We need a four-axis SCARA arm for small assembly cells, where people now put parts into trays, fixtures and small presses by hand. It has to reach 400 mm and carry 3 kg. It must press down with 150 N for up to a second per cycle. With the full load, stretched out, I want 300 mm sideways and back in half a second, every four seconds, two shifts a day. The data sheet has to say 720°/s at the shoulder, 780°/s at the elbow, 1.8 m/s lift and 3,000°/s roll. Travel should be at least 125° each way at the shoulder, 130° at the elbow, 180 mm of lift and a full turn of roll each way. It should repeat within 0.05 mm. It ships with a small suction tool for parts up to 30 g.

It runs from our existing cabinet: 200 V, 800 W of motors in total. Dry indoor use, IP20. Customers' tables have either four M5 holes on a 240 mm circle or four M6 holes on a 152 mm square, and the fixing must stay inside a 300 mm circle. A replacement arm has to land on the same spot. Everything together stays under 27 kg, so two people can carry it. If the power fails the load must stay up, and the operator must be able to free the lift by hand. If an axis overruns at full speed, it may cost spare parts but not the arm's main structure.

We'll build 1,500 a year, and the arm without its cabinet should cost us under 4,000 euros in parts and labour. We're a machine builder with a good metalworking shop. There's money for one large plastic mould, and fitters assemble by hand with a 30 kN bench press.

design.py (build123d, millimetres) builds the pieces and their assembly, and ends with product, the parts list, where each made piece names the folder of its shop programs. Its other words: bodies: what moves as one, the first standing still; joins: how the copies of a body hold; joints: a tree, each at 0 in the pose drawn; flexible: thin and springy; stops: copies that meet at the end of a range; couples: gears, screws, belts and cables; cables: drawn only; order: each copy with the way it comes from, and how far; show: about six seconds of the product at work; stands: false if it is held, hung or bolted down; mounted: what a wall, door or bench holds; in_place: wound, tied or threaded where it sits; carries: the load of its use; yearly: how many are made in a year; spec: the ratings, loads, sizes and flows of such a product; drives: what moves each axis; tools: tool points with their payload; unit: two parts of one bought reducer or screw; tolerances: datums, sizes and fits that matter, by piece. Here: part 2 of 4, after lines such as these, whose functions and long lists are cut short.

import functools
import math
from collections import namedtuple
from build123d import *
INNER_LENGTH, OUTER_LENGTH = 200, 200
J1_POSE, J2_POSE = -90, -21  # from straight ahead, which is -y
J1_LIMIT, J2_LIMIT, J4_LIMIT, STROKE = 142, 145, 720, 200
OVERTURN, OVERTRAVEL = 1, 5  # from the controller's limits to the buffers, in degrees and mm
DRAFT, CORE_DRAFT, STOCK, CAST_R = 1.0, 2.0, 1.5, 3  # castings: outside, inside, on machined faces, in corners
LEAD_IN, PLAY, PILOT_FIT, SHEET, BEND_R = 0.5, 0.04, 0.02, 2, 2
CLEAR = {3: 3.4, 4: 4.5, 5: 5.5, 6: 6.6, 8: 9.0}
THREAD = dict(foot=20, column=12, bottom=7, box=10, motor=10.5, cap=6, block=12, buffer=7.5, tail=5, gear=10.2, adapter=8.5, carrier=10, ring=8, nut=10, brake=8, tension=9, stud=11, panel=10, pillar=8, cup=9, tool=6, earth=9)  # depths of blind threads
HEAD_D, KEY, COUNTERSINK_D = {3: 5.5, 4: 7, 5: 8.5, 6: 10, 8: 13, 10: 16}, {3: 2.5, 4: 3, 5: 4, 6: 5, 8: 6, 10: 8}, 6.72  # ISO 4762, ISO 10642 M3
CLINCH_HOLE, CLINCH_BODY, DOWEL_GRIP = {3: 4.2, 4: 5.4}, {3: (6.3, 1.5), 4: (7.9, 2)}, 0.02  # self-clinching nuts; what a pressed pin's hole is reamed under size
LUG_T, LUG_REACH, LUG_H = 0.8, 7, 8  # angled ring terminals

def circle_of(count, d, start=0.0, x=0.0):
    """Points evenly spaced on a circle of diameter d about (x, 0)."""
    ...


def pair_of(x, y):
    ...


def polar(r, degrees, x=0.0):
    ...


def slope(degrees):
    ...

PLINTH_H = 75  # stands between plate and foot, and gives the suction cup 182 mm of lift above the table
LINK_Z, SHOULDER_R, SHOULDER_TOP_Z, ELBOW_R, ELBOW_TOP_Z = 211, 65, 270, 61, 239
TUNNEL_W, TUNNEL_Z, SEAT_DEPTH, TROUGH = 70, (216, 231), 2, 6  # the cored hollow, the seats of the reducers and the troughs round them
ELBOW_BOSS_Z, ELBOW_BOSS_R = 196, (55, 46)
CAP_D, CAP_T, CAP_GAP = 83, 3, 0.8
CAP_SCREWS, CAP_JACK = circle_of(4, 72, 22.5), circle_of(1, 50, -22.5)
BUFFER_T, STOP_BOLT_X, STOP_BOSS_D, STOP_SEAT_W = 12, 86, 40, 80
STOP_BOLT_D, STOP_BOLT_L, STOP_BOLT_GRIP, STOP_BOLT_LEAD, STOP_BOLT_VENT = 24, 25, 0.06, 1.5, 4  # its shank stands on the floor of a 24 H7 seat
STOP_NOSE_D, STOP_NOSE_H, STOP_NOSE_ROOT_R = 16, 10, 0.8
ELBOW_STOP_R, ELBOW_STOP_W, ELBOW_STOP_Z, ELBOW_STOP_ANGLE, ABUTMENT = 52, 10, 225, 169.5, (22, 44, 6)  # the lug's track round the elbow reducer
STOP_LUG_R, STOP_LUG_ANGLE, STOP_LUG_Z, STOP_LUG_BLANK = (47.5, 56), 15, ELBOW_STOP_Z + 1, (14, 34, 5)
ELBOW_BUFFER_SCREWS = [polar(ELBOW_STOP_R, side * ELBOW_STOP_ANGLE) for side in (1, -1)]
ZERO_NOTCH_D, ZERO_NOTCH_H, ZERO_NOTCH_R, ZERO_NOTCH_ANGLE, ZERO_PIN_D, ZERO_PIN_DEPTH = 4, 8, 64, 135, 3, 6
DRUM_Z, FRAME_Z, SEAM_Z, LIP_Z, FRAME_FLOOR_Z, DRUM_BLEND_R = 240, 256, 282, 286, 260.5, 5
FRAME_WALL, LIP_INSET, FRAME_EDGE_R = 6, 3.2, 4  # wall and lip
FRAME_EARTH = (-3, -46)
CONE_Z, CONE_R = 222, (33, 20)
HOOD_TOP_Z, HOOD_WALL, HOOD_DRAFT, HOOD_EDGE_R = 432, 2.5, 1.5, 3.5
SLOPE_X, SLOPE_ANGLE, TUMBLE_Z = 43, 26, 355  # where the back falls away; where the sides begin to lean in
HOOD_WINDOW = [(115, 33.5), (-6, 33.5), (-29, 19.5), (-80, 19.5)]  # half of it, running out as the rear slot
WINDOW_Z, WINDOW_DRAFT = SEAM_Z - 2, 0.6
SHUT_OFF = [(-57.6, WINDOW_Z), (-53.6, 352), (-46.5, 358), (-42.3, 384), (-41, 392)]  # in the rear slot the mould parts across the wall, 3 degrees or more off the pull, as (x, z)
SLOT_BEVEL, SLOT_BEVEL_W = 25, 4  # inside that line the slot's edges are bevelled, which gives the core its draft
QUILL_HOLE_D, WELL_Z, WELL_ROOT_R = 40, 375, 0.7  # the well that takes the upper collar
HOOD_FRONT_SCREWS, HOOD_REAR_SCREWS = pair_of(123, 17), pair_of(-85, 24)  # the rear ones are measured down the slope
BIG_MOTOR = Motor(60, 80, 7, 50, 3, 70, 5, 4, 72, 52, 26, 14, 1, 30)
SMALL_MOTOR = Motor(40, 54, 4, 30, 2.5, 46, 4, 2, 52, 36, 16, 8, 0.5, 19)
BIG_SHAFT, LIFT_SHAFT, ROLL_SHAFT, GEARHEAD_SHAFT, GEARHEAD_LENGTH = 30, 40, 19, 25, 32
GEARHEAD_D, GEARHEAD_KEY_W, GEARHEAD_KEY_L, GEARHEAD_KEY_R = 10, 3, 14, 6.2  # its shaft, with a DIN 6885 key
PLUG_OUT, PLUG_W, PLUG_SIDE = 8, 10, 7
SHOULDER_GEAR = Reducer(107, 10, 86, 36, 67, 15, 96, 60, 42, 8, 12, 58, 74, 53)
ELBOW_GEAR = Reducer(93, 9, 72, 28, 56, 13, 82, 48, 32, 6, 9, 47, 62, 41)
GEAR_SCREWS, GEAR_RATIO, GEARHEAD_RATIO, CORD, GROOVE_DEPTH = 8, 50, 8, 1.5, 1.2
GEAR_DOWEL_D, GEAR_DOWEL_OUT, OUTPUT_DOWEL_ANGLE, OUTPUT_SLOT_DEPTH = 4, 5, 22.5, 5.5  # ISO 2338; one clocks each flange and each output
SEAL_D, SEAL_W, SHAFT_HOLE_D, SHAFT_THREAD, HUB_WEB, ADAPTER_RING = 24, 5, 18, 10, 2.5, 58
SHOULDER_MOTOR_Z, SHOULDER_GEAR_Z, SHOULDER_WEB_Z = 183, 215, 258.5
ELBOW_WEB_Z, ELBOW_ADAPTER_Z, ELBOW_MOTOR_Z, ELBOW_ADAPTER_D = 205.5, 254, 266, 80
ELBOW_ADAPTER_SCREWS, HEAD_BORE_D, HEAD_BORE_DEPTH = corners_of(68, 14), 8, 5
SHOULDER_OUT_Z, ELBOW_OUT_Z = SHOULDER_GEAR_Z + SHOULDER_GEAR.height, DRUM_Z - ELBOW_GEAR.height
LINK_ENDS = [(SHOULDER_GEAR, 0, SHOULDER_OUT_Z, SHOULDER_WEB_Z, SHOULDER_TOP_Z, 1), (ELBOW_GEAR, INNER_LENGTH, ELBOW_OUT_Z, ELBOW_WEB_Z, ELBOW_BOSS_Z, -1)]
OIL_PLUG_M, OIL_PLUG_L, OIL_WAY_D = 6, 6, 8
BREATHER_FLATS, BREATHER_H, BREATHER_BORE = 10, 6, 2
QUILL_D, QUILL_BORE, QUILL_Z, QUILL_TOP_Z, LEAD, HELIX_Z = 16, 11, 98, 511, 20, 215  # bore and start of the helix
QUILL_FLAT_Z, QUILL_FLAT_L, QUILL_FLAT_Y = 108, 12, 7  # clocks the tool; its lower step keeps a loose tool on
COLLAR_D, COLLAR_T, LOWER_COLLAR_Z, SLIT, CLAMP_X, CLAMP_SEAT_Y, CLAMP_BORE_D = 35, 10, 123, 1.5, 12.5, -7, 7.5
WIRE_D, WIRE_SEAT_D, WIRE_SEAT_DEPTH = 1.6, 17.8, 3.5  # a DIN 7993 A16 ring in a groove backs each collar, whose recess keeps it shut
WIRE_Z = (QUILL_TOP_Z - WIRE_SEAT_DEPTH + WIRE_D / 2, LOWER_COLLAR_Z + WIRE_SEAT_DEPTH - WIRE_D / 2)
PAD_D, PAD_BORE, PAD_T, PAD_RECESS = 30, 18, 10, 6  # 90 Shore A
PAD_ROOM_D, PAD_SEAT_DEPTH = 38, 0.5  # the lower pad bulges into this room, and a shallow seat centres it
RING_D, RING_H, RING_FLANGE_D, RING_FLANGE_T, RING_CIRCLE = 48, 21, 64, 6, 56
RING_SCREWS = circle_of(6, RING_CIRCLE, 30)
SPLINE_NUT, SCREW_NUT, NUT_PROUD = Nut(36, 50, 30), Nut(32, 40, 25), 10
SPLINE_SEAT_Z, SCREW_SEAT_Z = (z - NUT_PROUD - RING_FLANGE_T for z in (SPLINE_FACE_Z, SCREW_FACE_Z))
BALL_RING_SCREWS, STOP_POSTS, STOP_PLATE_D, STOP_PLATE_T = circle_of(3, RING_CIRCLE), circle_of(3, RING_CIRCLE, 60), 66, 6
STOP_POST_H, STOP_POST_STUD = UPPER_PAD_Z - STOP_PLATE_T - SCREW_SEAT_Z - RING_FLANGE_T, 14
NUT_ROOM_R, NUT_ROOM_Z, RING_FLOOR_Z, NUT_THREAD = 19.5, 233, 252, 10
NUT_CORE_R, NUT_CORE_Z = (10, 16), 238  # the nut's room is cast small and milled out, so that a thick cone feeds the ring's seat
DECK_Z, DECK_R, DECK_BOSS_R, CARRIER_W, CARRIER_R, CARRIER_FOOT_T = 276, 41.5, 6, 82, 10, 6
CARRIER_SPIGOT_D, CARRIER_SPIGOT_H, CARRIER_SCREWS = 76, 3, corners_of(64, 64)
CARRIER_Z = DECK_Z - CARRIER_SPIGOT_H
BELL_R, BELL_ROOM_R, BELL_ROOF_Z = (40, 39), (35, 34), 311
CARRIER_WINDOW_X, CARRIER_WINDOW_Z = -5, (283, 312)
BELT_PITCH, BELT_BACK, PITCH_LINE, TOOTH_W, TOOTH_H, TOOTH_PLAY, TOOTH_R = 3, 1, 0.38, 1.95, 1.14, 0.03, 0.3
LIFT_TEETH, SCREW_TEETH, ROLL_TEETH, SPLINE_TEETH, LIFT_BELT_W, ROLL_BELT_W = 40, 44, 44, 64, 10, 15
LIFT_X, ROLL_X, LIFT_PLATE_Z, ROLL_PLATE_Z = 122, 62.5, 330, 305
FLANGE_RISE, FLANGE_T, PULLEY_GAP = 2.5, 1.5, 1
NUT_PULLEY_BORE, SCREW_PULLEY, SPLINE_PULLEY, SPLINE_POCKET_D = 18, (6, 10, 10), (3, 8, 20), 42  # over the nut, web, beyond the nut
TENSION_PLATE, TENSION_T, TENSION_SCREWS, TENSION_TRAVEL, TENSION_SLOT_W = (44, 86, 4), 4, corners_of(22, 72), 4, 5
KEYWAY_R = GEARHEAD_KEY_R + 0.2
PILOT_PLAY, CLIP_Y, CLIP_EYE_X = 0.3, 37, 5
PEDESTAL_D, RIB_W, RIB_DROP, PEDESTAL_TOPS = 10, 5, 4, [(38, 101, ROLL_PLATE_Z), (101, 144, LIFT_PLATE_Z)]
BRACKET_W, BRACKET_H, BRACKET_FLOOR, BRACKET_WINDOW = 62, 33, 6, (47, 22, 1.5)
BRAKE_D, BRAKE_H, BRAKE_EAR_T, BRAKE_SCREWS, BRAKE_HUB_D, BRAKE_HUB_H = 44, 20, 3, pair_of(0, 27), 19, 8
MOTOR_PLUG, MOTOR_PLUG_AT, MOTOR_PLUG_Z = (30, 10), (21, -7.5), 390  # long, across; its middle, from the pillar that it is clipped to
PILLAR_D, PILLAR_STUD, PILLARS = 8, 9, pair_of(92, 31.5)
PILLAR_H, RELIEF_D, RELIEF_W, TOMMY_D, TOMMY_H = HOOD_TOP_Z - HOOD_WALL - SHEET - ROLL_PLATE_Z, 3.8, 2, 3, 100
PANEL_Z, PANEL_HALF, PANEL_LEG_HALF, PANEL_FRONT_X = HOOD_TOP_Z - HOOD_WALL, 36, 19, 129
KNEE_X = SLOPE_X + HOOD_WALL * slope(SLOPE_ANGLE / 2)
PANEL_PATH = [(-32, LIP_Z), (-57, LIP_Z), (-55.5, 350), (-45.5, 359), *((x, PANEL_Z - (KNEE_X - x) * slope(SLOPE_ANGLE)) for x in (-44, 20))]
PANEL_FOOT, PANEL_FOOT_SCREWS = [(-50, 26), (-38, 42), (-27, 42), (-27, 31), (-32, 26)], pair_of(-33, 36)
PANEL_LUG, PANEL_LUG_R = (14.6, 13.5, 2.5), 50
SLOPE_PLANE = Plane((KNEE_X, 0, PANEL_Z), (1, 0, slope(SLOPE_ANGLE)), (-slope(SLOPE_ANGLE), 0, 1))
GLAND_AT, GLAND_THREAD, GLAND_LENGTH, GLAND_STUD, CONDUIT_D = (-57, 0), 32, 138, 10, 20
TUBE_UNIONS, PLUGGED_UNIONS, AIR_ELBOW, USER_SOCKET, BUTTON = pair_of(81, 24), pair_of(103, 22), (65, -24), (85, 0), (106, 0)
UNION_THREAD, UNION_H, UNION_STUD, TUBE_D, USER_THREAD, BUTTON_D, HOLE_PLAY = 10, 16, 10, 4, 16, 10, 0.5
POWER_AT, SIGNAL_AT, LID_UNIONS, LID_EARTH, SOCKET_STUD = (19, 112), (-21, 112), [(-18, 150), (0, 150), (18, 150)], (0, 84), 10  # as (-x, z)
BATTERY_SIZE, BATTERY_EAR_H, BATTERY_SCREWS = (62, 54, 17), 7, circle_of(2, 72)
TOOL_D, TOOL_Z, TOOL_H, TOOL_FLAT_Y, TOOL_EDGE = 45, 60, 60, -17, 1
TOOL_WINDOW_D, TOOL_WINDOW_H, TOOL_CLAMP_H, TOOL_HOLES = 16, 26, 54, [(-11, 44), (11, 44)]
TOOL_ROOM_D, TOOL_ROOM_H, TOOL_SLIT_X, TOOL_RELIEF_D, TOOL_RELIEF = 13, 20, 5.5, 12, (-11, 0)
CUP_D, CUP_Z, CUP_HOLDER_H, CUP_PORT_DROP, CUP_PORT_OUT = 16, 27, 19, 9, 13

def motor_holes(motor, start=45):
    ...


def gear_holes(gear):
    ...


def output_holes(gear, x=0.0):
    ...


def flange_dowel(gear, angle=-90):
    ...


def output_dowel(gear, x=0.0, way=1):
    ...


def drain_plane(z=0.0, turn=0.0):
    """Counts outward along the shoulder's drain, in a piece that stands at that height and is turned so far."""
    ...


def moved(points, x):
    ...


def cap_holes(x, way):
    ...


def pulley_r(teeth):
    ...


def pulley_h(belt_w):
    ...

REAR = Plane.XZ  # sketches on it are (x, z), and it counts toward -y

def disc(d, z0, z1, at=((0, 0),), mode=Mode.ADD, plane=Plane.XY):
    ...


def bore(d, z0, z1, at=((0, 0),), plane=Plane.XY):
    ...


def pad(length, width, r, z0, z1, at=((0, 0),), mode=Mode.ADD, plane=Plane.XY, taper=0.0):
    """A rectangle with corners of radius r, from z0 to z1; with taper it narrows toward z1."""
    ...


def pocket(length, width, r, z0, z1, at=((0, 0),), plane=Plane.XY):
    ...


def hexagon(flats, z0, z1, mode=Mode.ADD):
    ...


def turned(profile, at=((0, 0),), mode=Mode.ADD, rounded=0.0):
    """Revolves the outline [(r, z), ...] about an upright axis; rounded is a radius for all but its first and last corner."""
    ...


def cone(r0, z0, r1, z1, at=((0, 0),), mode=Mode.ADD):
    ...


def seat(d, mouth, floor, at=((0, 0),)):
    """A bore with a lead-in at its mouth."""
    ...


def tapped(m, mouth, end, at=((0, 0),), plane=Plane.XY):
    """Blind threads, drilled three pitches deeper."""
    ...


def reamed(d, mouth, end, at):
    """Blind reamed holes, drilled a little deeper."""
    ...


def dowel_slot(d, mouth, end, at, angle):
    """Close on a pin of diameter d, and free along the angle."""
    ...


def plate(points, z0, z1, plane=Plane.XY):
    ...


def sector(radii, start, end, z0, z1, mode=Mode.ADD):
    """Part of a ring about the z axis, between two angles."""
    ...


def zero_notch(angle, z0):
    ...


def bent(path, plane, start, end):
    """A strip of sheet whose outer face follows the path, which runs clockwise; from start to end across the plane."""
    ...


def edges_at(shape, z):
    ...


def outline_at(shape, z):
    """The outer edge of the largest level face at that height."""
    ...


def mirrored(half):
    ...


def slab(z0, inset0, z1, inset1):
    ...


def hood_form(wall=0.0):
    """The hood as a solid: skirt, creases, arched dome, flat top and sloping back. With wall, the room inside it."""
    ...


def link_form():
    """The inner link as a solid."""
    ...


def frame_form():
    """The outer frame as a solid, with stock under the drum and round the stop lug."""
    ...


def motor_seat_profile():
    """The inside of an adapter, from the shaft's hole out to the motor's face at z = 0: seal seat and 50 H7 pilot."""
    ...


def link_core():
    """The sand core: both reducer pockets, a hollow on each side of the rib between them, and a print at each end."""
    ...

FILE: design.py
def make_inner_link():
    with BuildPart() as part:
        add(link_form())
        chamfer(outline_at(part.part, LINK_Z).edges(), LEAD_IN)
        add(link_core(), mode=Mode.SUBTRACT)
        for gear, x, out_z, web_z, face_z, way in LINK_ENDS:
            seat(gear.out_d, out_z - way * SEAT_DEPTH, out_z, [(x, 0)])
            bore(CLEAR[gear.out_m], out_z, web_z, output_holes(gear, x))
            bore(gear.out_d - 2, web_z, face_z, [(x, 0)])
            seat(CAP_D + CAP_GAP, face_z, face_z - way * CAP_T, [(x, 0)])
            tapped(3, face_z - way * CAP_T, face_z - way * (CAP_T + THREAD["cap"]), cap_holes(x, way))
            dowel_slot(GEAR_DOWEL_D, out_z, out_z + way * OUTPUT_SLOT_DEPTH, output_dowel(gear, x, way), way * OUTPUT_DOWEL_ANGLE)
        bore(OIL_PLUG_M, SHOULDER_OUT_Z, SHOULDER_WEB_Z)  # the breather's thread
        seat(STOP_BOLT_D, LINK_Z, LINK_Z + STOP_BOLT_L, [(STOP_BOLT_X, 0)])
        with BuildSketch(Plane.XY.offset(ELBOW_STOP_Z)):
            with BuildLine(mode=Mode.PRIVATE):
                groove = CenterArc((INNER_LENGTH, 0), ELBOW_STOP_R, -ELBOW_STOP_ANGLE, 2 * ELBOW_STOP_ANGLE)
            SlotArc(groove, ELBOW_STOP_W)
        extrude(amount=DRUM_Z - ELBOW_STOP_Z, dir=(0, 0, 1), mode=Mode.SUBTRACT)
        tapped(3, ELBOW_STOP_Z, ELBOW_STOP_Z - THREAD["buffer"], moved(ELBOW_BUFFER_SCREWS, INNER_LENGTH))
        bore(ZERO_PIN_D, ELBOW_BOSS_Z, ELBOW_STOP_Z, [(INNER_LENGTH + ELBOW_STOP_R, 0)])
        zero_notch(ZERO_NOTCH_ANGLE + 90, LINK_Z)
    return part.part


def stop_bolt_profile():
    """From the shank's end to the nose's; the step at z = 0 lies flush with the link's underside."""
    c, vent, shank, nose = LEAD_IN, STOP_BOLT_VENT / 2, (STOP_BOLT_D + STOP_BOLT_GRIP) / 2, STOP_NOSE_D / 2
    return [(vent, STOP_BOLT_L), (shank - c, STOP_BOLT_L), (shank, STOP_BOLT_L - STOP_BOLT_LEAD), (shank, 0),
            (nose, 0), (nose, c - STOP_NOSE_H), (nose - c, -STOP_NOSE_H), (vent, -STOP_NOSE_H)]


def make_stop_bolt():
    """Turned from bar that is sold quenched and tempered, 30 HRC. Its bore lets the air out of the blind seat."""
    with BuildPart() as part:
        turned(stop_bolt_profile())
        fillet(min(edges_at(part, 0), key=lambda e: e.length), STOP_NOSE_ROOT_R)
    return part.part


def make_elbow_buffer():
    """Fills the round end of the track, about the elbow's axis."""
    end_r = ELBOW_STOP_W / 2 - 0.1
    with BuildPart() as part:
        sector((ELBOW_STOP_R - end_r, ELBOW_STOP_R + end_r), J2_LIMIT + OVERTURN + STOP_LUG_ANGLE, ELBOW_STOP_ANGLE, -BUFFER_T / 2, BUFFER_T / 2)
        disc(2 * end_r, -BUFFER_T / 2, BUFFER_T / 2, ELBOW_BUFFER_SCREWS[:1])
        bore(2 * STOP_LUG_R[0] + 1, -BUFFER_T / 2, BUFFER_T / 2)
        bore(CLEAR[3], -BUFFER_T / 2, BUFFER_T / 2, ELBOW_BUFFER_SCREWS[:1])
    return part.part


def make_joint_cap():
    with BuildPart() as part:
        disc(CAP_D, -CAP_T, 0)
        with Locations(*CAP_SCREWS):
            CounterSinkHole(CLEAR[3] / 2, COUNTERSINK_D / 2, CAP_T, 90)
        bore(6, -CAP_T, 0, CAP_JACK)  # an M6 screw jacks the cap out
    return part.part


# ---------------------------------------------------------------- outer link

@functools.cache
def frame_room():
    """The frame's open tub, with the cored leads of its bores."""
    nose = [(OUTER_LENGTH, 0)]
    with BuildPart() as room:
        add(slab(FRAME_FLOOR_Z, FRAME_WALL + 1, LIP_Z + 1, FRAME_WALL))
        fillet(edges_at(room, FRAME_FLOOR_Z), CAST_R)
        for r, at in ((DECK_R, nose), (DECK_BOSS_R, moved(CARRIER_SCREWS, OUTER_LENGTH))):
            cone(r + (DECK_Z + STOCK - FRAME_Z) * slope(CORE_DRAFT), FRAME_Z, r, DECK_Z + STOCK, at, Mode.SUBTRACT)
        for d, floor, top, at in ((ELBOW_ADAPTER_D, ELBOW_ADAPTER_Z + STOCK, FRAME_FLOOR_Z, [(0, 0)]), (ELBOW_GEAR.pilot, DRUM_Z + FRAME_WALL, FRAME_FLOOR_Z, [(0, 0)]),
                                  (CARRIER_SPIGOT_D, SPLINE_SEAT_Z + STOCK, DECK_Z + STOCK, nose), (RING_D, RING_FLOOR_Z + STOCK, DECK_Z, nose)):
            cone(d / 2 - STOCK - (top - floor) * slope(CORE_DRAFT), floor, d / 2 - STOCK, top, at)
        cone(NUT_CORE_R[0], NUT_CORE_Z, NUT_CORE_R[1], RING_FLOOR_Z + STOCK, nose)
    return room.part


@functools.cache
def frame_pedestals():
    """Posts under the tension plates and the pillars, the ribs between them, and the lugs for the panel's foot."""
    (half, y), floor = TENSION_SCREWS[0], FRAME_FLOOR_Z - 1
    with BuildPart() as walls:
        for top, at in ((ROLL_PLATE_Z, [*moved(TENSION_SCREWS, ROLL_X), *PILLARS]), (LIFT_PLATE_Z, moved(TENSION_SCREWS, LIFT_X))):
            cone(PEDESTAL_D / 2 + (top + STOCK - floor) * slope(DRAFT), floor, PEDESTAL_D / 2, top + STOCK, at)
        for first, z0, z1, width in ((ROLL_X, floor, ROLL_PLATE_Z - RIB_DROP, RIB_W + 2), (LIFT_X, ROLL_PLATE_Z - RIB_DROP, LIFT_PLATE_Z - RIB_DROP, RIB_W)):
            pad(LIFT_X - first + 2 * half, width, 1.5, z0, z1, pair_of((LIFT_X + first) / 2, y), taper=DRAFT)
        for spot in PANEL_FOOT_SCREWS:
            pad(*PANEL_LUG, FRAME_FLOOR_Z - 1, LIP_Z, [(PANEL_LUG_R, 0)], plane=Plane((0, 0, 0), (*spot, 0)), taper=HOOD_DRAFT)
    return walls.part


def make_outer_frame():
    nose = [(OUTER_LENGTH, 0)]
    with BuildPart() as part:
        add(frame_form())
        add(frame_room(), mode=Mode.SUBTRACT)
        add(frame_pedestals())
        bore(2 * ELBOW_R, STOP_LUG_Z - STOCK, DRUM_Z)
        chamfer(edges_at(part, DRUM_Z), LEAD_IN)
        seat(ELBOW_GEAR.pilot, DRUM_Z, FRAME_FLOOR_Z)
        tapped(5, DRUM_Z, DRUM_Z + THREAD["gear"], gear_holes(ELBOW_GEAR))
        dowel_slot(GEAR_DOWEL_D, DRUM_Z, DRUM_Z + GEAR_DOWEL_OUT + 1, flange_dowel(ELBOW_GEAR), 90)
        sector(STOP_LUG_R, -STOP_LUG_ANGLE, STOP_LUG_ANGLE, STOP_LUG_Z, DRUM_Z)
        reamed(ZERO_PIN_D, STOP_LUG_Z, STOP_LUG_Z + ZERO_PIN_DEPTH, [(ELBOW_STOP_R, 0)])
        seat(ELBOW_ADAPTER_D, FRAME_FLOOR_Z, ELBOW_ADAPTER_Z)
        tapped(4, ELBOW_ADAPTER_Z, ELBOW_ADAPTER_Z - THREAD["adapter"], ELBOW_ADAPTER_SCREWS)
        pocket(2 * DECK_R + 1, 2 * DECK_R + 1, CARRIER_R + 1, DECK_Z, LIP_Z + STOCK, nose)
        seat(CARRIER_SPIGOT_D, DECK_Z, SPLINE_SEAT_Z, nose)
        seat(RING_D, SPLINE_SEAT_Z, RING_FLOOR_Z, nose)  # 48 H7, for the spline nut's ring
        tapped(4, DECK_Z, DECK_Z - THREAD["carrier"], moved(CARRIER_SCREWS, OUTER_LENGTH))
        tapped(4, SPLINE_SEAT_Z, SPLINE_SEAT_Z - THREAD["ring"], moved(RING_SCREWS, OUTER_LENGTH))
        bore(2 * NUT_ROOM_R, NUT_ROOM_Z, RING_FLOOR_Z, nose)
        bore(PAD_BORE, CONE_Z, NUT_ROOM_Z, nose)
        seat(PAD_ROOM_D, CONE_Z, CONE_Z + PAD_RECESS - PAD_SEAT_DEPTH, nose)
        bore(PAD_D + CAP_GAP, CONE_Z, CONE_Z + PAD_RECESS, nose)
        tapped(4, FRAME_FLOOR_Z, FRAME_FLOOR_Z - THREAD["earth"], [FRAME_EARTH])
        for x0, x1, z in PEDESTAL_TOPS:
            pocket(x1 - x0, 100, 0, z, z + STOCK + 1, [((x0 + x1) / 2, 0)])
        for x, z in ((ROLL_X, ROLL_PLATE_Z), (LIFT_X, LIFT_PLATE_Z)):
            tapped(4, z, z - THREAD["tension"], moved(TENSION_SCREWS, x))
        tapped(5, ROLL_PLATE_Z, ROLL_PLATE_Z - THREAD["stud"], PILLARS)
        tapped(4, LIP_Z, LIP_Z - THREAD["panel"], PANEL_FOOT_SCREWS)
    return part.part


def elbow_adapter_profile():
    c, top, rim, relief = LEAD_IN, ELBOW_MOTOR_Z - ELBOW_ADAPTER_Z, (ELBOW_ADAPTER_D - PILOT_FIT) / 2, ADAPTER_RING / 2 + CORD + 0.1
    return [*motor_seat_profile(), (rim - c, 0), (rim, c), (rim, top - c), (rim - c, top), (relief, top), (relief, top - GROOVE_DEPTH), (SHAFT_HOLE_D / 2, top - GROOVE_DEPTH)]


def make_elbow_adapter():
    top = ELBOW_MOTOR_Z - ELBOW_ADAPTER_Z
    with BuildPart() as part:
        turned(elbow_adapter_profile())
        bore(BIG_MOTOR.m, 0, top, motor_holes(BIG_MOTOR))
        bore(CLEAR[4], 0, top, ELBOW_ADAPTER_SCREWS)
        bore(HEAD_BORE_D, 0, HEAD_BORE_DEPTH, ELBOW_ADAPTER_SCREWS)
    return part.part


@functools.cache
def carrier_form():
    """The nut carrier as a solid, with stock under its foot and on top."""
    foot_top = DECK_Z + CARRIER_FOOT_T
    with BuildPart() as form:
        pad(CARRIER_W, CARRIER_W, CARRIER_R, CARRIER_Z - STOCK, foot_top, taper=CORE_DRAFT)
        cone(BELL_R[0], foot_top, BELL_R[1], SCREW_SEAT_Z + STOCK)
    return form.part


@functools.cache
def carrier_room():
    with BuildPart() as room:
        cone(BELL_ROOM_R[0], CARRIER_Z - STOCK, BELL_ROOM_R[1], BELL_ROOF_Z)
        fillet(edges_at(room, BELL_ROOF_Z), 2)
    return room.part


def make_nut_carrier():
    spigot = (CARRIER_SPIGOT_D - PLAY) / 2
    with BuildPart() as part:
        add(carrier_form())
        split(bisect_by=Plane.XY.offset(DECK_Z))
        turned([(0, CARRIER_Z), (spigot - LEAD_IN, CARRIER_Z), (spigot, CARRIER_Z + LEAD_IN), (spigot, DECK_Z), (0, DECK_Z)])
        add(carrier_room(), mode=Mode.SUBTRACT)
        split(bisect_by=Plane.XY.offset(SCREW_SEAT_Z), keep=Keep.BOTTOM)
        seat(RING_D, SCREW_SEAT_Z, BELL_ROOF_Z)  # 48 H7, for the ball nut's ring
        tapped(4, SCREW_SEAT_Z, SCREW_SEAT_Z - THREAD["nut"], [*BALL_RING_SCREWS, *STOP_POSTS])
        bore(CLEAR[4], DECK_Z, DECK_Z + CARRIER_FOOT_T, CARRIER_SCREWS)
        pocket(40, 100, 0, *CARRIER_WINDOW_Z, [(CARRIER_WINDOW_X - 20, 0)])  # the roll belt leaves here
    return part.part


def make_stop_plate():
    """Stands on three posts over the ball nut's pulley, and carries the upper stop pad."""
    with BuildPart() as part:
        disc(STOP_PLATE_D, 0, STOP_PLATE_T)
        bore(PAD_BORE, 0, STOP_PLATE_T)
        bore(CLEAR[4], 0, STOP_PLATE_T, STOP_POSTS)
    return part.part


def tension_slots():
    with BuildSketch() as sketch:
        with Locations(*TENSION_SCREWS):
            SlotCenterToCenter(TENSION_TRAVEL, TENSION_SLOT_W)
    extrude(sketch.sketch, TENSION_T, mode=Mode.SUBTRACT)


def make_tension_plate():
    with BuildPart() as part:
        pad(*TENSION_PLATE, 0, TENSION_T)
        bore(SMALL_MOTOR.pilot + PILOT_PLAY, 0, TENSION_T)
        tension_slots()
        bore(SMALL_MOTOR.m, 0, TENSION_T, circle_of(4, SMALL_MOTOR.circle, 45))
    return part.part


def bracket_section(stock=0.0):
    """A tube with two feet, as (y, z)."""
    with BuildSketch() as section:
        with Locations((0, TENSION_T / 2)):
            Rectangle(TENSION_PLATE[1], TENSION_T)
        with Locations((0, BRACKET_H / 2)):
            Rectangle(BRACKET_W, BRACKET_H + 2 * stock)
        if stock:
            Rectangle(TENSION_PLATE[1], 2 * stock)
        with Locations((0, BRACKET_FLOOR + BRACKET_WINDOW[1] / 2)):
            RectangleRounded(*BRACKET_WINDOW, mode=Mode.SUBTRACT)
    return section.sketch


def make_lift_bracket():
    """One 30 H7 bore through floor and bridge centres the motor from below and the brake from above; the pulley runs between them."""
    with BuildPart() as part:
        extrude(Plane.YZ * bracket_section(), TENSION_PLATE[0] / 2, both=True)
        for mouth in (0, BRACKET_H):
            seat(SMALL_MOTOR.pilot, mouth, BRACKET_H / 2)
        tension_slots()
        bore(SMALL_MOTOR.m, 0, BRACKET_FLOOR, motor_holes(SMALL_MOTOR))
        tapped(3, BRACKET_H, BRACKET_H - THREAD["brake"], BRAKE_SCREWS)
    return part.part


def tooth_form(play):
    """An S3M tooth that points to -x from the belt's inner face; each flank is an arc about the other's root on the pitch line."""
    flank = [(x, TOOTH_W / 2 - math.sqrt((TOOTH_W + play) ** 2 - (x - PITCH_LINE) ** 2)) for x in (-TOOTH_H, -TOOTH_H / 2, PITCH_LINE)]
    outline = mirrored(flank)
    with BuildSketch() as tooth:
        with BuildLine():
            ThreePointArc(*outline[:3])
            Line(*outline[2:4])
            ThreePointArc(*outline[3:])
            Line(outline[5], outline[0])
        make_face()
    return tooth.sketch


@functools.cache
def pulley_section(teeth):
    """S3M grooves between rounded tips, with a groove on +x."""
    tip, groove = pulley_r(teeth), tooth_form(TOOTH_PLAY)
    with BuildSketch() as section:
        Circle(tip)
        with PolarLocations(tip, teeth):
            add(groove, mode=Mode.SUBTRACT)
        fillet([v for v in section.vertices() if v.center().length > tip - TOOTH_R], TOOTH_R)
    return section.sketch

def nut_pulley(nut, teeth, sizes):
    """Turned from toothed pulley bar. The nut's face lies at z = 0, and the nut above it."""
    (over, web, beyond), section = sizes, pulley_section(teeth)
    with BuildPart() as part:
        extrude(Pos(0, 0, -beyond) * section, over + beyond, dir=(0, 0, 1))
        seat(nut.d, over, 0)
        bore(NUT_PULLEY_BORE, -beyond, 0)
        if beyond > web:
            bore(SPLINE_POCKET_D, -beyond, -web)
        bore(CLEAR[4], -web, 0, circle_of(6, nut.circle))
    return part.part


def make_ball_nut_pulley():
    return nut_pulley(SCREW_NUT, SCREW_TEETH, SCREW_PULLEY)


def make_spline_nut_pulley():
    return nut_pulley(SPLINE_NUT, SPLINE_TEETH, SPLINE_PULLEY)


def pillar_profile():
    r, c = PILLAR_D / 2, LEAD_IN
    return [(0, -PILLAR_STUD), (1.9, -PILLAR_STUD), (2.5, 0.6 - PILLAR_STUD), (2.5, 0), (r, 0), (r, PILLAR_H - c), (r - c, PILLAR_H), (0, PILLAR_H)]


def make_pillar():
    with BuildPart() as part:
        turned(pillar_profile())
        turned([(RELIEF_D / 2, -RELIEF_W), (3, -RELIEF_W), (3, 0), (RELIEF_D / 2, 0)], mode=Mode.SUBTRACT)
        tapped(3, PILLAR_H, PILLAR_H - THREAD["pillar"])
        bore(TOMMY_D, -PILLAR_D, PILLAR_D, [(0, TOMMY_H)], REAR)  # for a tommy bar
    return part.part


def make_service_panel():
    with BuildPart() as part:
        bent(PANEL_PATH, REAR, -PANEL_LEG_HALF, PANEL_LEG_HALF)
        bent([PANEL_PATH[-1], (KNEE_X, PANEL_Z), (KNEE_X + 20, PANEL_Z)], REAR, -PANEL_HALF, PANEL_HALF)
        plate(mirrored(PANEL_FOOT), LIP_Z, LIP_Z + SHEET)
        plate(mirrored([(-91, 28), (-77, 30), (-66, PANEL_HALF), (-10, PANEL_HALF)]), -SHEET, 0, SLOPE_PLANE)
        plate(mirrored([(KNEE_X + 10, PANEL_HALF), (110, PANEL_HALF), (PANEL_FRONT_X, 21)]), PANEL_Z - SHEET, PANEL_Z)
        bore(CLEAR[4], LIP_Z, LIP_Z + SHEET, PANEL_FOOT_SCREWS)
        bore(GLAND_THREAD + HOLE_PLAY, -SHEET, 0, [GLAND_AT], SLOPE_PLANE)
        bore(CLINCH_HOLE[3], -SHEET, 0, HOOD_REAR_SCREWS, SLOPE_PLANE)
        for d, at in ((UNION_THREAD + HOLE_PLAY, [*TUBE_UNIONS, *PLUGGED_UNIONS, AIR_ELBOW]), (USER_THREAD + HOLE_PLAY, [USER_SOCKET]),
                      (BUTTON_D + HOLE_PLAY, [BUTTON]), (CLEAR[3], PILLARS), (CLINCH_HOLE[3], HOOD_FRONT_SCREWS)):
            bore(d, PANEL_Z - SHEET, PANEL_Z, at)
    return part.part


@functools.cache
def hood_openings():
    """Window and rear slot, the quill's hole and four screw holes, all drafted toward the top."""
    low, high = WINDOW_Z, HOOD_TOP_Z + 2
    with BuildPart() as openings:
        for z, grow in ((low, 0), (high, (high - low) * slope(WINDOW_DRAFT))):
            with BuildSketch(Plane.XY.offset(z)) as window:
                Polygon(*mirrored([(x + math.copysign(grow, x), y + grow) for x, y in HOOD_WINDOW]), align=None)
                fillet(window.vertices(), 6)
        loft(ruled=True)
        cone(QUILL_HOLE_D / 2, TUMBLE_Z, QUILL_HOLE_D / 2 + 1.5, high, [(OUTER_LENGTH, 0)])
        cone(1.8, PANEL_Z - 2, 1.9, high, HOOD_FRONT_SCREWS)
        for spot in (SLOPE_PLANE.from_local_coords((*at, HOOD_WALL / 2)) for at in HOOD_REAR_SCREWS):
            cone(2.1, spot.Z - 5, 2.3, spot.Z + 5, [(spot.X, spot.Y)])
    return openings.part


@functools.cache
def hood_room():
    """The room under the hood, round the quill's well, which keeps fingers from the belts. In the rear slot it ends on the mould's shut-off."""
    r = QUILL_HOLE_D / 2 + 2
    with BuildPart() as room:
        add(hood_form(HOOD_WALL))
        cone(r, WELL_Z, r + 1.5, HOOD_TOP_Z, [(OUTER_LENGTH, 0)], Mode.SUBTRACT)
        fillet(room.faces().filter_by(GeomType.CONE).edges().filter_by(GeomType.BSPLINE), WELL_ROOT_R)
        with BuildSketch(Plane.XZ):
            Polygon(*SHUT_OFF, *((HOOD_WINDOW[-1][0], z) for z in (SHUT_OFF[-1][1], WINDOW_Z)), align=None)
        extrude(amount=ELBOW_R, both=True, mode=Mode.SUBTRACT)
        for x, z in SHUT_OFF[:-1]:
            half = HOOD_WINDOW[-1][1] + (z - WINDOW_Z) * slope(WINDOW_DRAFT)
            with BuildSketch(Plane.XY.offset(z)):
                Polygon(*mirrored([(x + SLOT_BEVEL_W, half + SLOT_BEVEL_W * slope(SLOT_BEVEL)), (x, half)]), align=None)
        loft(ruled=True)
    return room.part


def make_hood():
    with BuildPart() as part:
        add(hood_form())
        add(hood_room(), mode=Mode.SUBTRACT)
        add(hood_openings(), mode=Mode.SUBTRACT)
    return part.part


# ---------------------------------------------------------------- on the quill

def clamp_screw_hole(z, reach):
    """Counterbore, clearance and M4 thread, across a slit on +x."""
    bore(CLAMP_BORE_D, -CLAMP_SEAT_Y, reach, [(CLAMP_X, z)], REAR)
    bore(CLEAR[4], 0, reach, [(CLAMP_X, z)], REAR)
    bore(4, -reach, 0, [(CLAMP_X, z)], REAR)


def collar_profile():
    c, hole, rim, recess = LEAD_IN, QUILL_D / 2, COLLAR_D / 2, WIRE_SEAT_D / 2
    return [(recess + c, 0), (rim - c, 0), (rim, c), (rim, COLLAR_T - c), (rim - c, COLLAR_T), (hole + c, COLLAR_T), (hole, COLLAR_T - c),
            (hole, WIRE_SEAT_DEPTH), (recess, WIRE_SEAT_DEPTH), (recess, c)]


def make_stop_collar():
    with BuildPart() as part:
        turned(collar_profile())
        clamp_screw_hole(COLLAR_T / 2, COLLAR_D / 2)
        pocket(COLLAR_D, SLIT, 0, 0, COLLAR_T, [(COLLAR_D / 2, 0)])
    return part.part


def make_stop_pad():
    with BuildPart() as part:
        disc(PAD_D, 0, PAD_T)
        bore(PAD_BORE, 0, PAD_T)
    return part.part


def tool_profile():
    c, e, hole, rim, floor = LEAD_IN, TOOL_EDGE, QUILL_D / 2, TOOL_D / 2, QUILL_Z - TOOL_Z
    return [(0, 0), (rim - e, 0), (rim, e), (rim, TOOL_H - e), (rim - e, TOOL_H), (hole + c, TOOL_H), (hole, TOOL_H - c), (hole, floor),
            (TOOL_ROOM_D / 2, floor), (TOOL_ROOM_D / 2, TOOL_ROOM_H), (0, TOOL_ROOM_H)]


def make_tool_body():
    with BuildPart() as part:
        turned(tool_profile())
        tapped(6, 0, THREAD["cup"])
        pocket(TOOL_D, 20, 0, 0, TOOL_H, [(0, TOOL_FLAT_Y - 10)])
        bore(TOOL_WINDOW_D, 0, TOOL_D / 2, [(0, TOOL_WINDOW_H)], REAR)
        tapped(4, -TOOL_FLAT_Y, -TOOL_FLAT_Y - THREAD["tool"], TOOL_HOLES, REAR)
        bore(TOOL_RELIEF_D, TOOL_ROOM_H, TOOL_H, [TOOL_RELIEF])  # leaves a hinge opposite the slit
        clamp_screw_hole(TOOL_CLAMP_H, TOOL_D / 2)
        bore(5, -TOOL_D / 2, 0, [(0, QUILL_FLAT_Z - TOOL_Z)], REAR)  # a set screw bears on the quill's flat
        pocket(TOOL_D, SLIT, 0, 0, TOOL_H, [(TOOL_SLIT_X + TOOL_D / 2, 0)])
    return part.part


# ---------------------------------------------------------------- bought: motors and gearing (mounting face at z = 0, output toward +z)

def flat_shaft(motor, z0, z1, flat_from, mode=Mode.ADD, play=0.0):
    """A shaft, or its bore, with a flat on +x."""
    with BuildPart() as shaft:
        disc(motor.shaft + play, z0, z1)
        pocket(4, motor.shaft, 0, flat_from, z1, [((motor.shaft + play) / 2 - motor.flat + 2, 0)])
    add(shaft.part, mode=mode)


def square_case(motor, length, reliefs):
    """A square case with flange, pilot, and corners relieved for its screws."""
    pad(motor.flange, motor.flange, 0, -length, 0)
    disc(motor.corner_d, -length, 0, mode=Mode.INTERSECT)
    pocket(4 * motor.m, 4 * motor.m, motor.m, -length, -motor.flange_t, circle_of(reliefs, motor.circle + 2.8 * motor.m, 45))
    bore(CLEAR[motor.m], -motor.flange_t, 0, motor_holes(motor))
    pilot = (motor.pilot - PILOT_FIT) / 2
    turned([(0, 0), (pilot, 0), (pilot, motor.pilot_h - LEAD_IN), (pilot - LEAD_IN, motor.pilot_h), (0, motor.pilot_h)])


def plug_at(motor, encoder):
    """The middle of the keyed power plug, or of the encoder's."""
    z = -motor.length - motor.encoder_len / 2 if encoder else 9 - motor.length
    return Vector((motor.flange + PLUG_OUT) / 2, -PLUG_SIDE if encoder else PLUG_SIDE, z)


def plug(motor, encoder):
    spot = plug_at(motor, encoder)
    pad(2 * PLUG_OUT, PLUG_W, 2, spot.Z - 6, spot.Z + 6, [(motor.flange / 2, spot.Y)])


def make_stator(motor):
    with BuildPart() as part:
        square_case(motor, motor.length, 4)
        plug(motor, False)
        bore(motor.rotor_d + 1, 8 - motor.length, -10)
        bore(motor.shaft + 0.06, -motor.length, motor.pilot_h)
    return part.part


def make_rotor(motor, shaft):
    small = motor is SMALL_MOTOR
    with BuildPart() as part:
        flat_shaft(motor, -motor.length - 6, shaft, 4 if small else 12)
        disc(motor.rotor_d, 8.1 - motor.length, -10.1)
        disc(motor.encoder_d - 12, -motor.length - 7, -motor.length - 6)  # code disc
        if not small:
            bore(5, shaft - SHAFT_THREAD, shaft)
    return part.part


def make_encoder(motor):
    back = -motor.length - motor.encoder_len
    with BuildPart() as part:
        disc(motor.encoder_d, back, -motor.length)
        fillet(edges_at(part, back), 3)
        plug(motor, True)
        bore(motor.encoder_d - 9, -motor.length - 9, -motor.length)
    return part.part


def make_gearhead_case():
    with BuildPart() as part:
        square_case(SMALL_MOTOR, GEARHEAD_LENGTH, 2)
        bore(SMALL_MOTOR.pilot, -GEARHEAD_LENGTH, -5)
        bore(GEARHEAD_D + 0.06, -5, SMALL_MOTOR.pilot_h)
        bore(SMALL_MOTOR.m, -GEARHEAD_LENGTH, 10 - GEARHEAD_LENGTH, motor_holes(SMALL_MOTOR, 135))
    return part.part


def make_gearhead_sun():
    with BuildPart() as part:
        disc(16, 5 - GEARHEAD_LENGTH, -12)
        flat_shaft(SMALL_MOTOR, -GEARHEAD_LENGTH, ROLL_SHAFT - GEARHEAD_LENGTH, -GEARHEAD_LENGTH, Mode.SUBTRACT)
        disc(5, -12, -7.5)
    return part.part


def make_gearhead_output():
    with BuildPart() as part:
        disc(GEARHEAD_D, -6, GEARHEAD_SHAFT)
        pad(GEARHEAD_KEY_W, GEARHEAD_KEY_L, 1.4, 0, GEARHEAD_KEY_R, [(0, GEARHEAD_SHAFT - 3 - GEARHEAD_KEY_L / 2)], plane=Plane.YZ)
        disc(28, -7, -5.1)
        disc(12.3, -11.8, -7, circle_of(3, 17.5))  # planets
    return part.part


def ring_groove(bore_d, z0, z1):
    turned([(bore_d / 2 - 0.3, z0), (bore_d / 2 + CORD + 0.3, z0), (bore_d / 2 + CORD + 0.3, z1), (bore_d / 2 - 0.3, z1)], mode=Mode.SUBTRACT)


def roller_track(gear, play):
    """The vee of the crossed rollers, from below."""
    r, z = (gear.out_d - PLAY) / 2 + play, gear.height - 10
    return [(r, z - 6), (r, z - 5), (r + 5, z), (r, z + 5)]


def make_circular_spline(gear):
    """With the crossed-roller bearing's outer ring."""
    pilot, teeth, top, track = (gear.pilot - PILOT_FIT) / 2, gear.wave_d / 2 + 1.15, gear.height - 3, roller_track(gear, 0.04)
    with BuildPart() as part:
        turned([(teeth, -gear.back), (pilot - LEAD_IN, -gear.back), (pilot, LEAD_IN - gear.back), (pilot, 0), (gear.flange_d / 2, 0), (gear.flange_d / 2, gear.flange_t),
                (gear.body_d / 2, gear.flange_t), (gear.body_d / 2, top), (track[0][0], top), *reversed(track), (teeth, track[0][1])])
        bore(CLEAR[5], 0, gear.flange_t, gear_holes(gear))
        bore(GEAR_DOWEL_D - DOWEL_GRIP, 0, gear.flange_t, flange_dowel(gear, 180))  # ordered reamed for a pressed pin
        ring_groove(gear.ring_in, 0, GROOVE_DEPTH)
    return part.part


def make_flexspline(gear):
    """With the bearing's inner ring, which is the output flange."""
    cup, track = gear.wave_d / 2 + 0.05, roller_track(gear, 0)
    r, floor = track[0]
    with BuildPart() as part:
        turned([(0, floor - 2), (cup, floor - 2), (cup, -gear.back), (cup + 1, -gear.back), (cup + 1, floor - 0.5), (r, floor - 0.5), *track[1:],
                (r, gear.height - LEAD_IN), (r - LEAD_IN, gear.height), (0, gear.height)])
        bore(gear.out_m, gear.height - gear.out_thread, gear.height, output_holes(gear))
        bore(GEAR_DOWEL_D - DOWEL_GRIP, gear.height - GEAR_DOWEL_OUT - 1, gear.height, output_dowel(gear))  # ordered reamed for a pressed pin
        if gear is SHOULDER_GEAR:
            bore(OIL_WAY_D, 0, gear.height)  # oil and air pass through its middle
        ring_groove(gear.ring_out, gear.height - GROOVE_DEPTH, gear.height)
    return part.part


def make_wave_generator(gear, shaft_end):
    # The cam floats on an Oldham hub, which takes up what the pilots leave of offset; both are drawn as one with the ball race, through which the oil passes
    with BuildPart() as part:
        disc(gear.wave_d, 1 - gear.back, 10 - gear.back)
        disc(26, 1 - gear.back, shaft_end + HUB_WEB)
        flat_shaft(BIG_MOTOR, -gear.back, shaft_end, -gear.back, Mode.SUBTRACT)
        bore(CLEAR[5], shaft_end, shaft_end + HUB_WEB)
    return part.part


def make_breather():
    # Its sealing ring and filter are drawn as one with it
    with BuildPart() as part:
        disc(OIL_PLUG_M, -OIL_PLUG_L, 0)
        chamfer(edges_at(part, -OIL_PLUG_L), LEAD_IN)
        hexagon(BREATHER_FLATS, 0, BREATHER_H)
        bore(BREATHER_BORE, -OIL_PLUG_L, BREATHER_H - 1)
        bore(BREATHER_BORE, -BREATHER_FLATS, BREATHER_FLATS, [(0, BREATHER_H / 2)], REAR)
    return part.part


def make_brake():
    pilot = (SMALL_MOTOR.pilot - PILOT_FIT) / 2
    with BuildPart() as part:
        disc(BRAKE_D, 0, BRAKE_H)
        turned([(0, -SMALL_MOTOR.pilot_h), (pilot - LEAD_IN, -SMALL_MOTOR.pilot_h), (pilot, LEAD_IN - SMALL_MOTOR.pilot_h), (pilot, 0), (0, 0)])
        pad(10, BRACKET_W, 4, 0, BRAKE_EAR_T)
        bore(CLEAR[3], 0, BRAKE_EAR_T, BRAKE_SCREWS)
        bore(16, -SMALL_MOTOR.pilot_h, BRAKE_H)
        bore(BRAKE_D - 6, 3, 6)
    return part.part


def brake_hub_z():
    """The hub stands on the motor's pulley, this far from the brake's face."""
    return BRACKET_FLOOR + PULLEY_GAP + pulley_h(LIFT_BELT_W) - BRACKET_H


def make_brake_disc():
    # The disc floats on its hub's splines; the two are drawn as one
    foot = brake_hub_z()
    with BuildPart() as part:
        disc(BRAKE_D - 8, 3.1, 5.9)
        disc(14, foot, 8)
        disc(BRAKE_HUB_D, foot, foot + BRAKE_HUB_H)
        flat_shaft(SMALL_MOTOR, foot, 8, foot, Mode.SUBTRACT)
        bore(4, 0, BRAKE_HUB_D, [(0, foot + BRAKE_HUB_H / 2)], Plane.YZ)
    return part.part


def make_motor_pulley(teeth, belt_w, shaft, keyed=False):
    h, rim, section = pulley_h(belt_w), pulley_r(teeth) + FLANGE_RISE, pulley_section(teeth)
    with BuildPart() as part:
        extrude(section, h, dir=(0, 0, 1))
        for z in (0, h - FLANGE_T):
            disc(2 * rim, z, z + FLANGE_T)
        for mouth in (0, h):
            seat(shaft, mouth, h / 2)
        bore(4, 0, rim, [(0, h / 2)], Plane.YZ)  # its set screw bears on the shaft's flat or key
        if keyed:
            pocket(KEYWAY_R, GEARHEAD_KEY_W, 0, 0, h, [(KEYWAY_R / 2, 0)])
    return part.part


def make_belt(span, motor_teeth, nut_teeth, width):
    """From the motor's pulley at the origin to a nut's at +x."""
    small, large, tooth = pulley_r(motor_teeth), pulley_r(nut_teeth), tooth_form(0)
    leave = math.degrees(math.acos((small - large) / span))  # where the runs leave both pulleys
    on_motor = [Rot(0, 0, a) * Pos(small, 0) for a in (360 * k / motor_teeth for k in range(motor_teeth)) if leave < a < 360 - leave]
    on_nut = [Pos(span, 0) * Rot(0, 0, a) * Pos(large, 0) for a in (360 * k / nut_teeth - 180 for k in range(nut_teeth)) if abs(a) < leave]
    first, last = on_motor[0].position, on_nut[-1].position
    count = round((last - first).length / BELT_PITCH)
    free = [Pos(p.X, side * p.Y) * Rot(0, 0, side * leave) for p in (first + (last - first) * (k / count) for k in range(1, count)) for side in (1, -1)]
    with BuildPart() as part:
        with BuildSketch():
            for back, mode in ((BELT_BACK, Mode.ADD), (0, Mode.SUBTRACT)):
                a, b = small + back, large + back
                with BuildLine():
                    ThreePointArc(polar(a, leave), (-a, 0), polar(a, -leave))
                    Line(polar(a, -leave), polar(b, -leave, span))
                    ThreePointArc(polar(b, -leave, span), (span + b, 0), polar(b, leave, span))
                    Line(polar(b, leave, span), polar(a, leave))
                make_face(mode=mode)
            with Locations(*on_motor, *on_nut, *free):
                add(tooth)
        extrude(amount=width / 2, both=True)
    return part.part


# ---------------------------------------------------------------- bought: ball screw spline (a nut's pulley face at z = 0)

def make_quill():
    r, length = QUILL_D / 2, QUILL_TOP_Z - QUILL_Z
    with BuildPart() as turn:
        with BuildLine():
            path = Helix(LEAD, LEAD, r)
        with BuildSketch(Plane.XZ):
            Polygon((r - 1, 0), (r - 0.6, -1), (r + 0.5, -1.7), (r + 0.5, 1.7), (r - 0.6, 1), align=None)  # a Gothic arch, drawn with straight flanks
        sweep(path=path, is_frenet=True)
    with BuildPart() as part:
        turned([(QUILL_BORE / 2, 0), (r - LEAD_IN, 0), (r, LEAD_IN), (r, length - LEAD_IN), (r - LEAD_IN, length), (QUILL_BORE / 2, length)])
        bore(2.6, LOWER_COLLAR_Z - QUILL_Z, length, [*circle_of(2, QUILL_D + 1.6, 70), *circle_of(2, QUILL_D + 1.6, 110)])  # spline tracks
        pocket(QUILL_D, QUILL_FLAT_L, 0, -QUILL_FLAT_Y, -r, [(0, QUILL_FLAT_Z - QUILL_Z)], REAR)
        with Locations(*((0, 0, z - QUILL_Z) for z in WIRE_Z)):
            Torus(r, WIRE_D / 2, mode=Mode.SUBTRACT)
        for z in range(HELIX_Z, QUILL_TOP_Z, LEAD):  # all tracks run out at the top, where the nuts go on
            add(Pos(0, 0, z - QUILL_Z) * Rot(0, 0, 20) * turn.part, mode=Mode.SUBTRACT)
    return part.part


def make_wire_ring():
    with BuildPart() as part:
        Torus(QUILL_D / 2, WIRE_D / 2)
        pocket(QUILL_D, 3, 0, -WIRE_D, WIRE_D, [(QUILL_D / 2, 0)])
    return part.part


def make_stop_post():
    with BuildPart() as part:
        hexagon(7, 0, STOP_POST_H)
        disc(4, -STOP_POST_STUD, 0)
        chamfer(edges_at(part, -STOP_POST_STUD), 0.4)
        bore(4, STOP_POST_H - THREAD["nut"], STOP_POST_H)
    return part.part


def ball_rows(nut, play, mode):
    for z in (NUT_PROUD + 6, NUT_PROUD + RING_H - 6):
        turned([(nut.d / 2 - 1, z - 3.5 - play), (nut.d / 2 + 2.5 + play, z), (nut.d / 2 - 1, z + 3.5 + play)], mode=mode)


def make_nut(nut):
    with BuildPart() as part:
        disc(nut.d - PLAY, 0, nut.length)
        chamfer(part.edges().filter_by(GeomType.CIRCLE), LEAD_IN)
        ball_rows(nut, 0, Mode.ADD)
        bore(QUILL_D + 0.06, 0, nut.length)
        bore(4, 0, NUT_THREAD, circle_of(6, nut.circle))
    return part.part


def make_nut_ring(nut):
    with BuildPart() as part:
        disc(RING_D - PLAY, NUT_PROUD, NUT_PROUD + RING_H)
        chamfer(edges_at(part, NUT_PROUD + RING_H), LEAD_IN)
        disc(RING_FLANGE_D, NUT_PROUD, NUT_PROUD + RING_FLANGE_T)
        bore(nut.d + PLAY, NUT_PROUD, NUT_PROUD + RING_H)
        ball_rows(nut, 0.06, Mode.SUBTRACT)
        bore(CLEAR[4], NUT_PROUD, NUT_PROUD + RING_FLANGE_T, RING_SCREWS)
    return part.part


# ---------------------------------------------------------------- bought: fittings (the panel's outer face at z = 0)

def make_gland():
    """M32 x 1.5, with a spiral guard against kinking."""
    start, pitch, turns = 34, 16, 6
    with BuildPart() as spiral:
        with BuildLine():
            path = Helix(pitch, pitch * turns, 14, (0, 0, start - 4), cone_angle=-1.2)
        with BuildSketch(Plane.XZ):
            with Locations((15.5, start - 4)):
                RectangleRounded(6, 9, 2.5)
        sweep(path=path, is_frenet=True)
    with BuildPart() as part:
        disc(GLAND_THREAD, -GLAND_STUD, 0)
        hexagon(37, 0, 6)
        disc(GLAND_THREAD, 6, 10)
        hexagon(37, 10, 24)
        turned([(0, 24), (18, 24), (17.5, 31), (15, start + 2), (0, start + 2)])
        turned([(0, GLAND_LENGTH - 13), (14.5, GLAND_LENGTH - 13), (13.5, GLAND_LENGTH - 2), (12, GLAND_LENGTH), (0, GLAND_LENGTH)])
        bore(CONDUIT_D + 0.4, -GLAND_STUD, GLAND_LENGTH)
        add(spiral.part)
    return part.part


def make_lock_nut(thread, flats, height):
    with BuildPart() as part:
        hexagon(flats, -SHEET - height, -SHEET)
        bore(thread, -SHEET - height, -SHEET)
    return part.part


def make_union():
    with BuildPart() as part:
        disc(UNION_THREAD, -UNION_STUD, 0)
        hexagon(12, 0, 10)
        disc(8, 10, UNION_H - 2)
        disc(10, UNION_H - 2, UNION_H)
        bore(TUBE_D, -UNION_STUD, UNION_H)
    return part.part


def make_blanking_plug():
    with BuildPart() as part:
        turned([(0, -10), (TUBE_D / 2, -10), (TUBE_D / 2, 8), (3.5, 9), (3.5, 19), (0, 19)])
    return part.part


def make_air_elbow():
    with BuildPart() as part:
        disc(UNION_THREAD, -UNION_STUD, 0)
        hexagon(12, 0, 8)
        disc(10, 8, 18)
        disc(9, 0, 9, [(0, 13)], plane=Plane.YZ)
        disc(6, 9, 19, [(0, 13)], plane=Plane.YZ)  # its plug
        bore(TUBE_D, -UNION_STUD, 14)
    return part.part


def make_socket(thread, height, pin_d=0, pins=()):
    r = thread / 2
    with BuildPart() as part:
        turned([(0, -SOCKET_STUD), (r, -SOCKET_STUD), (r, 0), (r + 4, 0), (r + 4, 3), (r + 1, 3), (r + 1, 5), (r + 3, 5), (r + 3, height - 1), (r + 2, height), (0, height)])
        if pins:
            bore(thread - 2, 6, height)
            disc(pin_d, 6, height - 3, pins)
            pad(3, 2, 0, 6, height, [(0, r - 1.5)])  # key
    return part.part


def make_button():
    with BuildPart() as part:
        pad(6, 0.6, 0, -19, -14)
        disc(BUTTON_D, -14, 0)
        cone(BUTTON_D / 2 + 2, 0, BUTTON_D / 2 + 1, 2)
        disc(BUTTON_D - 3, 2, 4.5)
    return part.part


def make_battery_pack():
    length, width, height = BATTERY_SIZE
    with BuildPart() as part:
        pad(length, width, 2, 0, height - 4)
        pocket(length - 3, width - 4, 0, 2, height)
        disc(14.3, 2 - width / 2, width / 2 - 2, [(14.6 * (k - 1.5), 9) for k in range(4)], plane=REAR)
        pad(length + 20, 10, 3, 0, BATTERY_EAR_H)
        bore(3, 0, BATTERY_EAR_H, BATTERY_SCREWS)
    return part.part


def make_ring_terminal():
    with BuildPart() as part:
        disc(8, 0, LUG_T)
        pad(LUG_REACH, 3.5, 0, 0, LUG_T, [(LUG_REACH / 2, 0)])
        disc(4, 0, LUG_H, [(LUG_REACH, 0)])
        bore(4.3, 0, LUG_T)
    return part.part


def make_edge_clip():
    """The plate's edge lies along y, its middle at z = 0."""
    half = TENSION_T / 2 + 1.5
    with BuildPart() as part:
        pad(8, 8, 0, -half, half)
        disc(7, -half, half, [(CLIP_EYE_X, 0)])
        bore(3.4, -half, half, [(CLIP_EYE_X, 0)])
        pocket(4, 2, 0, -half, half, [(CLIP_EYE_X + 2, 0)])  # the lead snaps in here
        pocket(10, 10, 0, -TENSION_T / 2, TENSION_T / 2, [(-5, 0)])
    return part.part


def make_motor_plug():
    """Plug and socket, mated, on a clip about the z axis."""
    (length, across), (x, y) = MOTOR_PLUG, MOTOR_PLUG_AT
    with BuildPart() as part:
        pad(across, across, 2, x - length / 2, x, [(y, 0)], plane=Plane.YZ)
        pad(across - 2, across - 2, 2, x, x + length / 2, [(y, 0)], plane=Plane.YZ)
        pad(10, 3, 0, -2, 2, [(x, y + across / 2)])  # latch
        pad(14, 4, 0, -3, 3, [(7, -1)])
        disc(PILLAR_D + 3, -3, 3)
        bore(PILLAR_D, -3, 3)
        pocket(PILLAR_D, 6, 0, -3, 3, [(-PILLAR_D / 2, 0)])
    return part.part


def make_cup_holder():
    with BuildPart() as part:
        disc(6, 0, 7)
        hexagon(13, -CUP_HOLDER_H, 0)
        disc(6, -CUP_HOLDER_H - 6, -CUP_HOLDER_H)
        cone(2.8, -CUP_HOLDER_H - 8, 3.8, -CUP_HOLDER_H - 6)  # barb
        disc(10, 0, CUP_PORT_OUT, [(0, -CUP_PORT_DROP)], plane=REAR)
        bore(TUBE_D, 0, CUP_PORT_OUT, [(0, -CUP_PORT_DROP)], REAR)
        bore(3, -CUP_HOLDER_H - 8, 1 - CUP_PORT_DROP)
    return part.part


def make_suction_cup():
    r, top = CUP_D / 2, TOOL_Z - CUP_HOLDER_H - CUP_Z
    with BuildPart() as part:
        turned([(r - 0.8, 0), (r, 0), (r, 0.6), (4.5, 4), (r - 0.5, 6.5), (5, 9), (5.5, top), (3, top), (3, 9), (5.5, 6.5), (3, 4)])
    return part.part


# ---------------------------------------------------------------- bought: standard parts

@functools.cache
def cap_screw(m, length):
    with BuildPart() as part:
        disc(HEAD_D[m], 0, m)
        disc(m, -length, 0)
        chamfer([*edges_at(part, m), *edges_at(part, -length)], m / 10)
        hexagon(KEY[m], m * 0.45, m, Mode.SUBTRACT)
    return part.part


@functools.cache
def button_screw(m, length):
    with BuildPart() as part:
        with BuildSketch(Plane.XZ):
            with BuildLine():
                Polyline((0.39 * m, 0.55 * m), (0, 0.55 * m), (0, -length), (m / 2, -length), (m / 2, 0), (0.95 * m, 0), (0.95 * m, 0.08 * m))
                RadiusArc((0.39 * m, 0.55 * m), (0.95 * m, 0.08 * m), m)
            make_face()
        revolve()
        hexagon(KEY[m] - 0.5, 0.2 * m, m, Mode.SUBTRACT)
    return part.part


@functools.cache
def countersunk_screw(m, length):
    with BuildPart() as part:
        turned([(0, 0), (1.12 * m, 0), (m / 2, -0.62 * m), (m / 2, -length), (0, -length)])
        hexagon(KEY[m] - 0.5, -0.44 * m, 0, Mode.SUBTRACT)
    return part.part


@functools.cache
def set_screw(m, length):
    with BuildPart() as part:
        disc(m, -length, 0)
        chamfer(edges_at(part, -length), m / 10)
        hexagon(m / 2, -0.4 * length, 0, Mode.SUBTRACT)
    return part.part


@functools.cache
def dowel(d, length):
    with BuildPart() as part:
        disc(d, 0, length)
        chamfer(part.edges().filter_by(GeomType.CIRCLE), d / 10)
    return part.part


@functools.cache
def sleeve(hole, d, height):
    with BuildPart() as part:
        disc(d, 0, height)
        bore(hole, 0, height)
    return part.part


@functools.cache
def clinch_nut(m):
    d, height = CLINCH_BODY[m]
    with BuildPart() as part:
        turned([(m / 2, -0.9), (CLINCH_HOLE[m] / 2, -0.9), (CLINCH_HOLE[m] / 2, 0), (d / 2, 0), (d / 2, height), (m / 2, height)])
    return part.part


def make_earth_stud():
    with BuildPart() as part:
        disc(4, 0, 12)
        chamfer(edges_at(part, 12), 0.45)
    return part.part


def make_earth_nut():
    with BuildPart() as part:
        hexagon(7, 0, 3.2)
        cone(3.3, 3.2, 2.8, 5)
        bore(4, 0, 5)
    return part.part


def o_ring(hole):
    with BuildPart() as part:
        Torus((hole + CORD) / 2, CORD / 2)
    return part.part


def make_lip_seal():
    r, rim = BIG_MOTOR.shaft / 2, SEAL_D / 2
    with BuildPart() as part:
        turned([(r + 1, 0), (rim, 0), (rim, SEAL_W - 0.5), (rim - 0.5, SEAL_W), (rim - 1.3, SEAL_W), (rim - 1.3, 1.3), (r + 2, 1.3), (r + 1.5, 4.5), (r, 4), (r, 3.2)])
    return part.part


# ---------------------------------------------------------------- places

def up(z, turn=0.0):
    return Pos(0, 0, z) * Rot(0, 0, turn)


def spots(frame, points, z=0.0, lie=Location()):
    return [frame * Pos(x, y, z) * lie for x, y in points]


FLIP, BASE = Rot(180, 0, 0), up(PLINTH_H)
INNER = BASE * Rot(0, 0, J1_POSE - 90)
ELBOW = INNER * Pos(INNER_LENGTH, 0, 0)
OUTER = ELBOW * Rot(0, 0, J2_POSE)
NOSE = OUTER * Pos(OUTER_LENGTH, 0, 0)
TOOL = Pos(NOSE.position)
J1_MOTOR, J1_GEAR = BASE * up(SHOULDER_MOTOR_Z, 90), BASE * up(SHOULDER_GEAR_Z, 90)
DRAIN = BASE * drain_plane().location
J2_MOTOR, J2_GEAR = OUTER * up(ELBOW_MOTOR_Z, 90) * FLIP, OUTER * up(DRUM_Z, 90) * FLIP
J3_MOTOR, J4_PLATE = OUTER * Pos(LIFT_X, 0, LIFT_PLATE_Z), OUTER * Pos(ROLL_X, 0, ROLL_PLATE_Z)
J4_GEAR = J4_PLATE * up(TENSION_T, 90) * FLIP
J4_MOTOR = J4_GEAR * up(-GEARHEAD_LENGTH, -90)
J3_PULLEY, J4_PULLEY = J3_MOTOR * up(BRACKET_FLOOR + PULLEY_GAP), J4_GEAR * up(TENSION_T + PULLEY_GAP)
PULLEYS = [(J3_PULLEY, pulley_h(LIFT_BELT_W)), (J4_PULLEY, pulley_h(ROLL_BELT_W))]
BRAKE = J3_MOTOR * up(BRACKET_H)
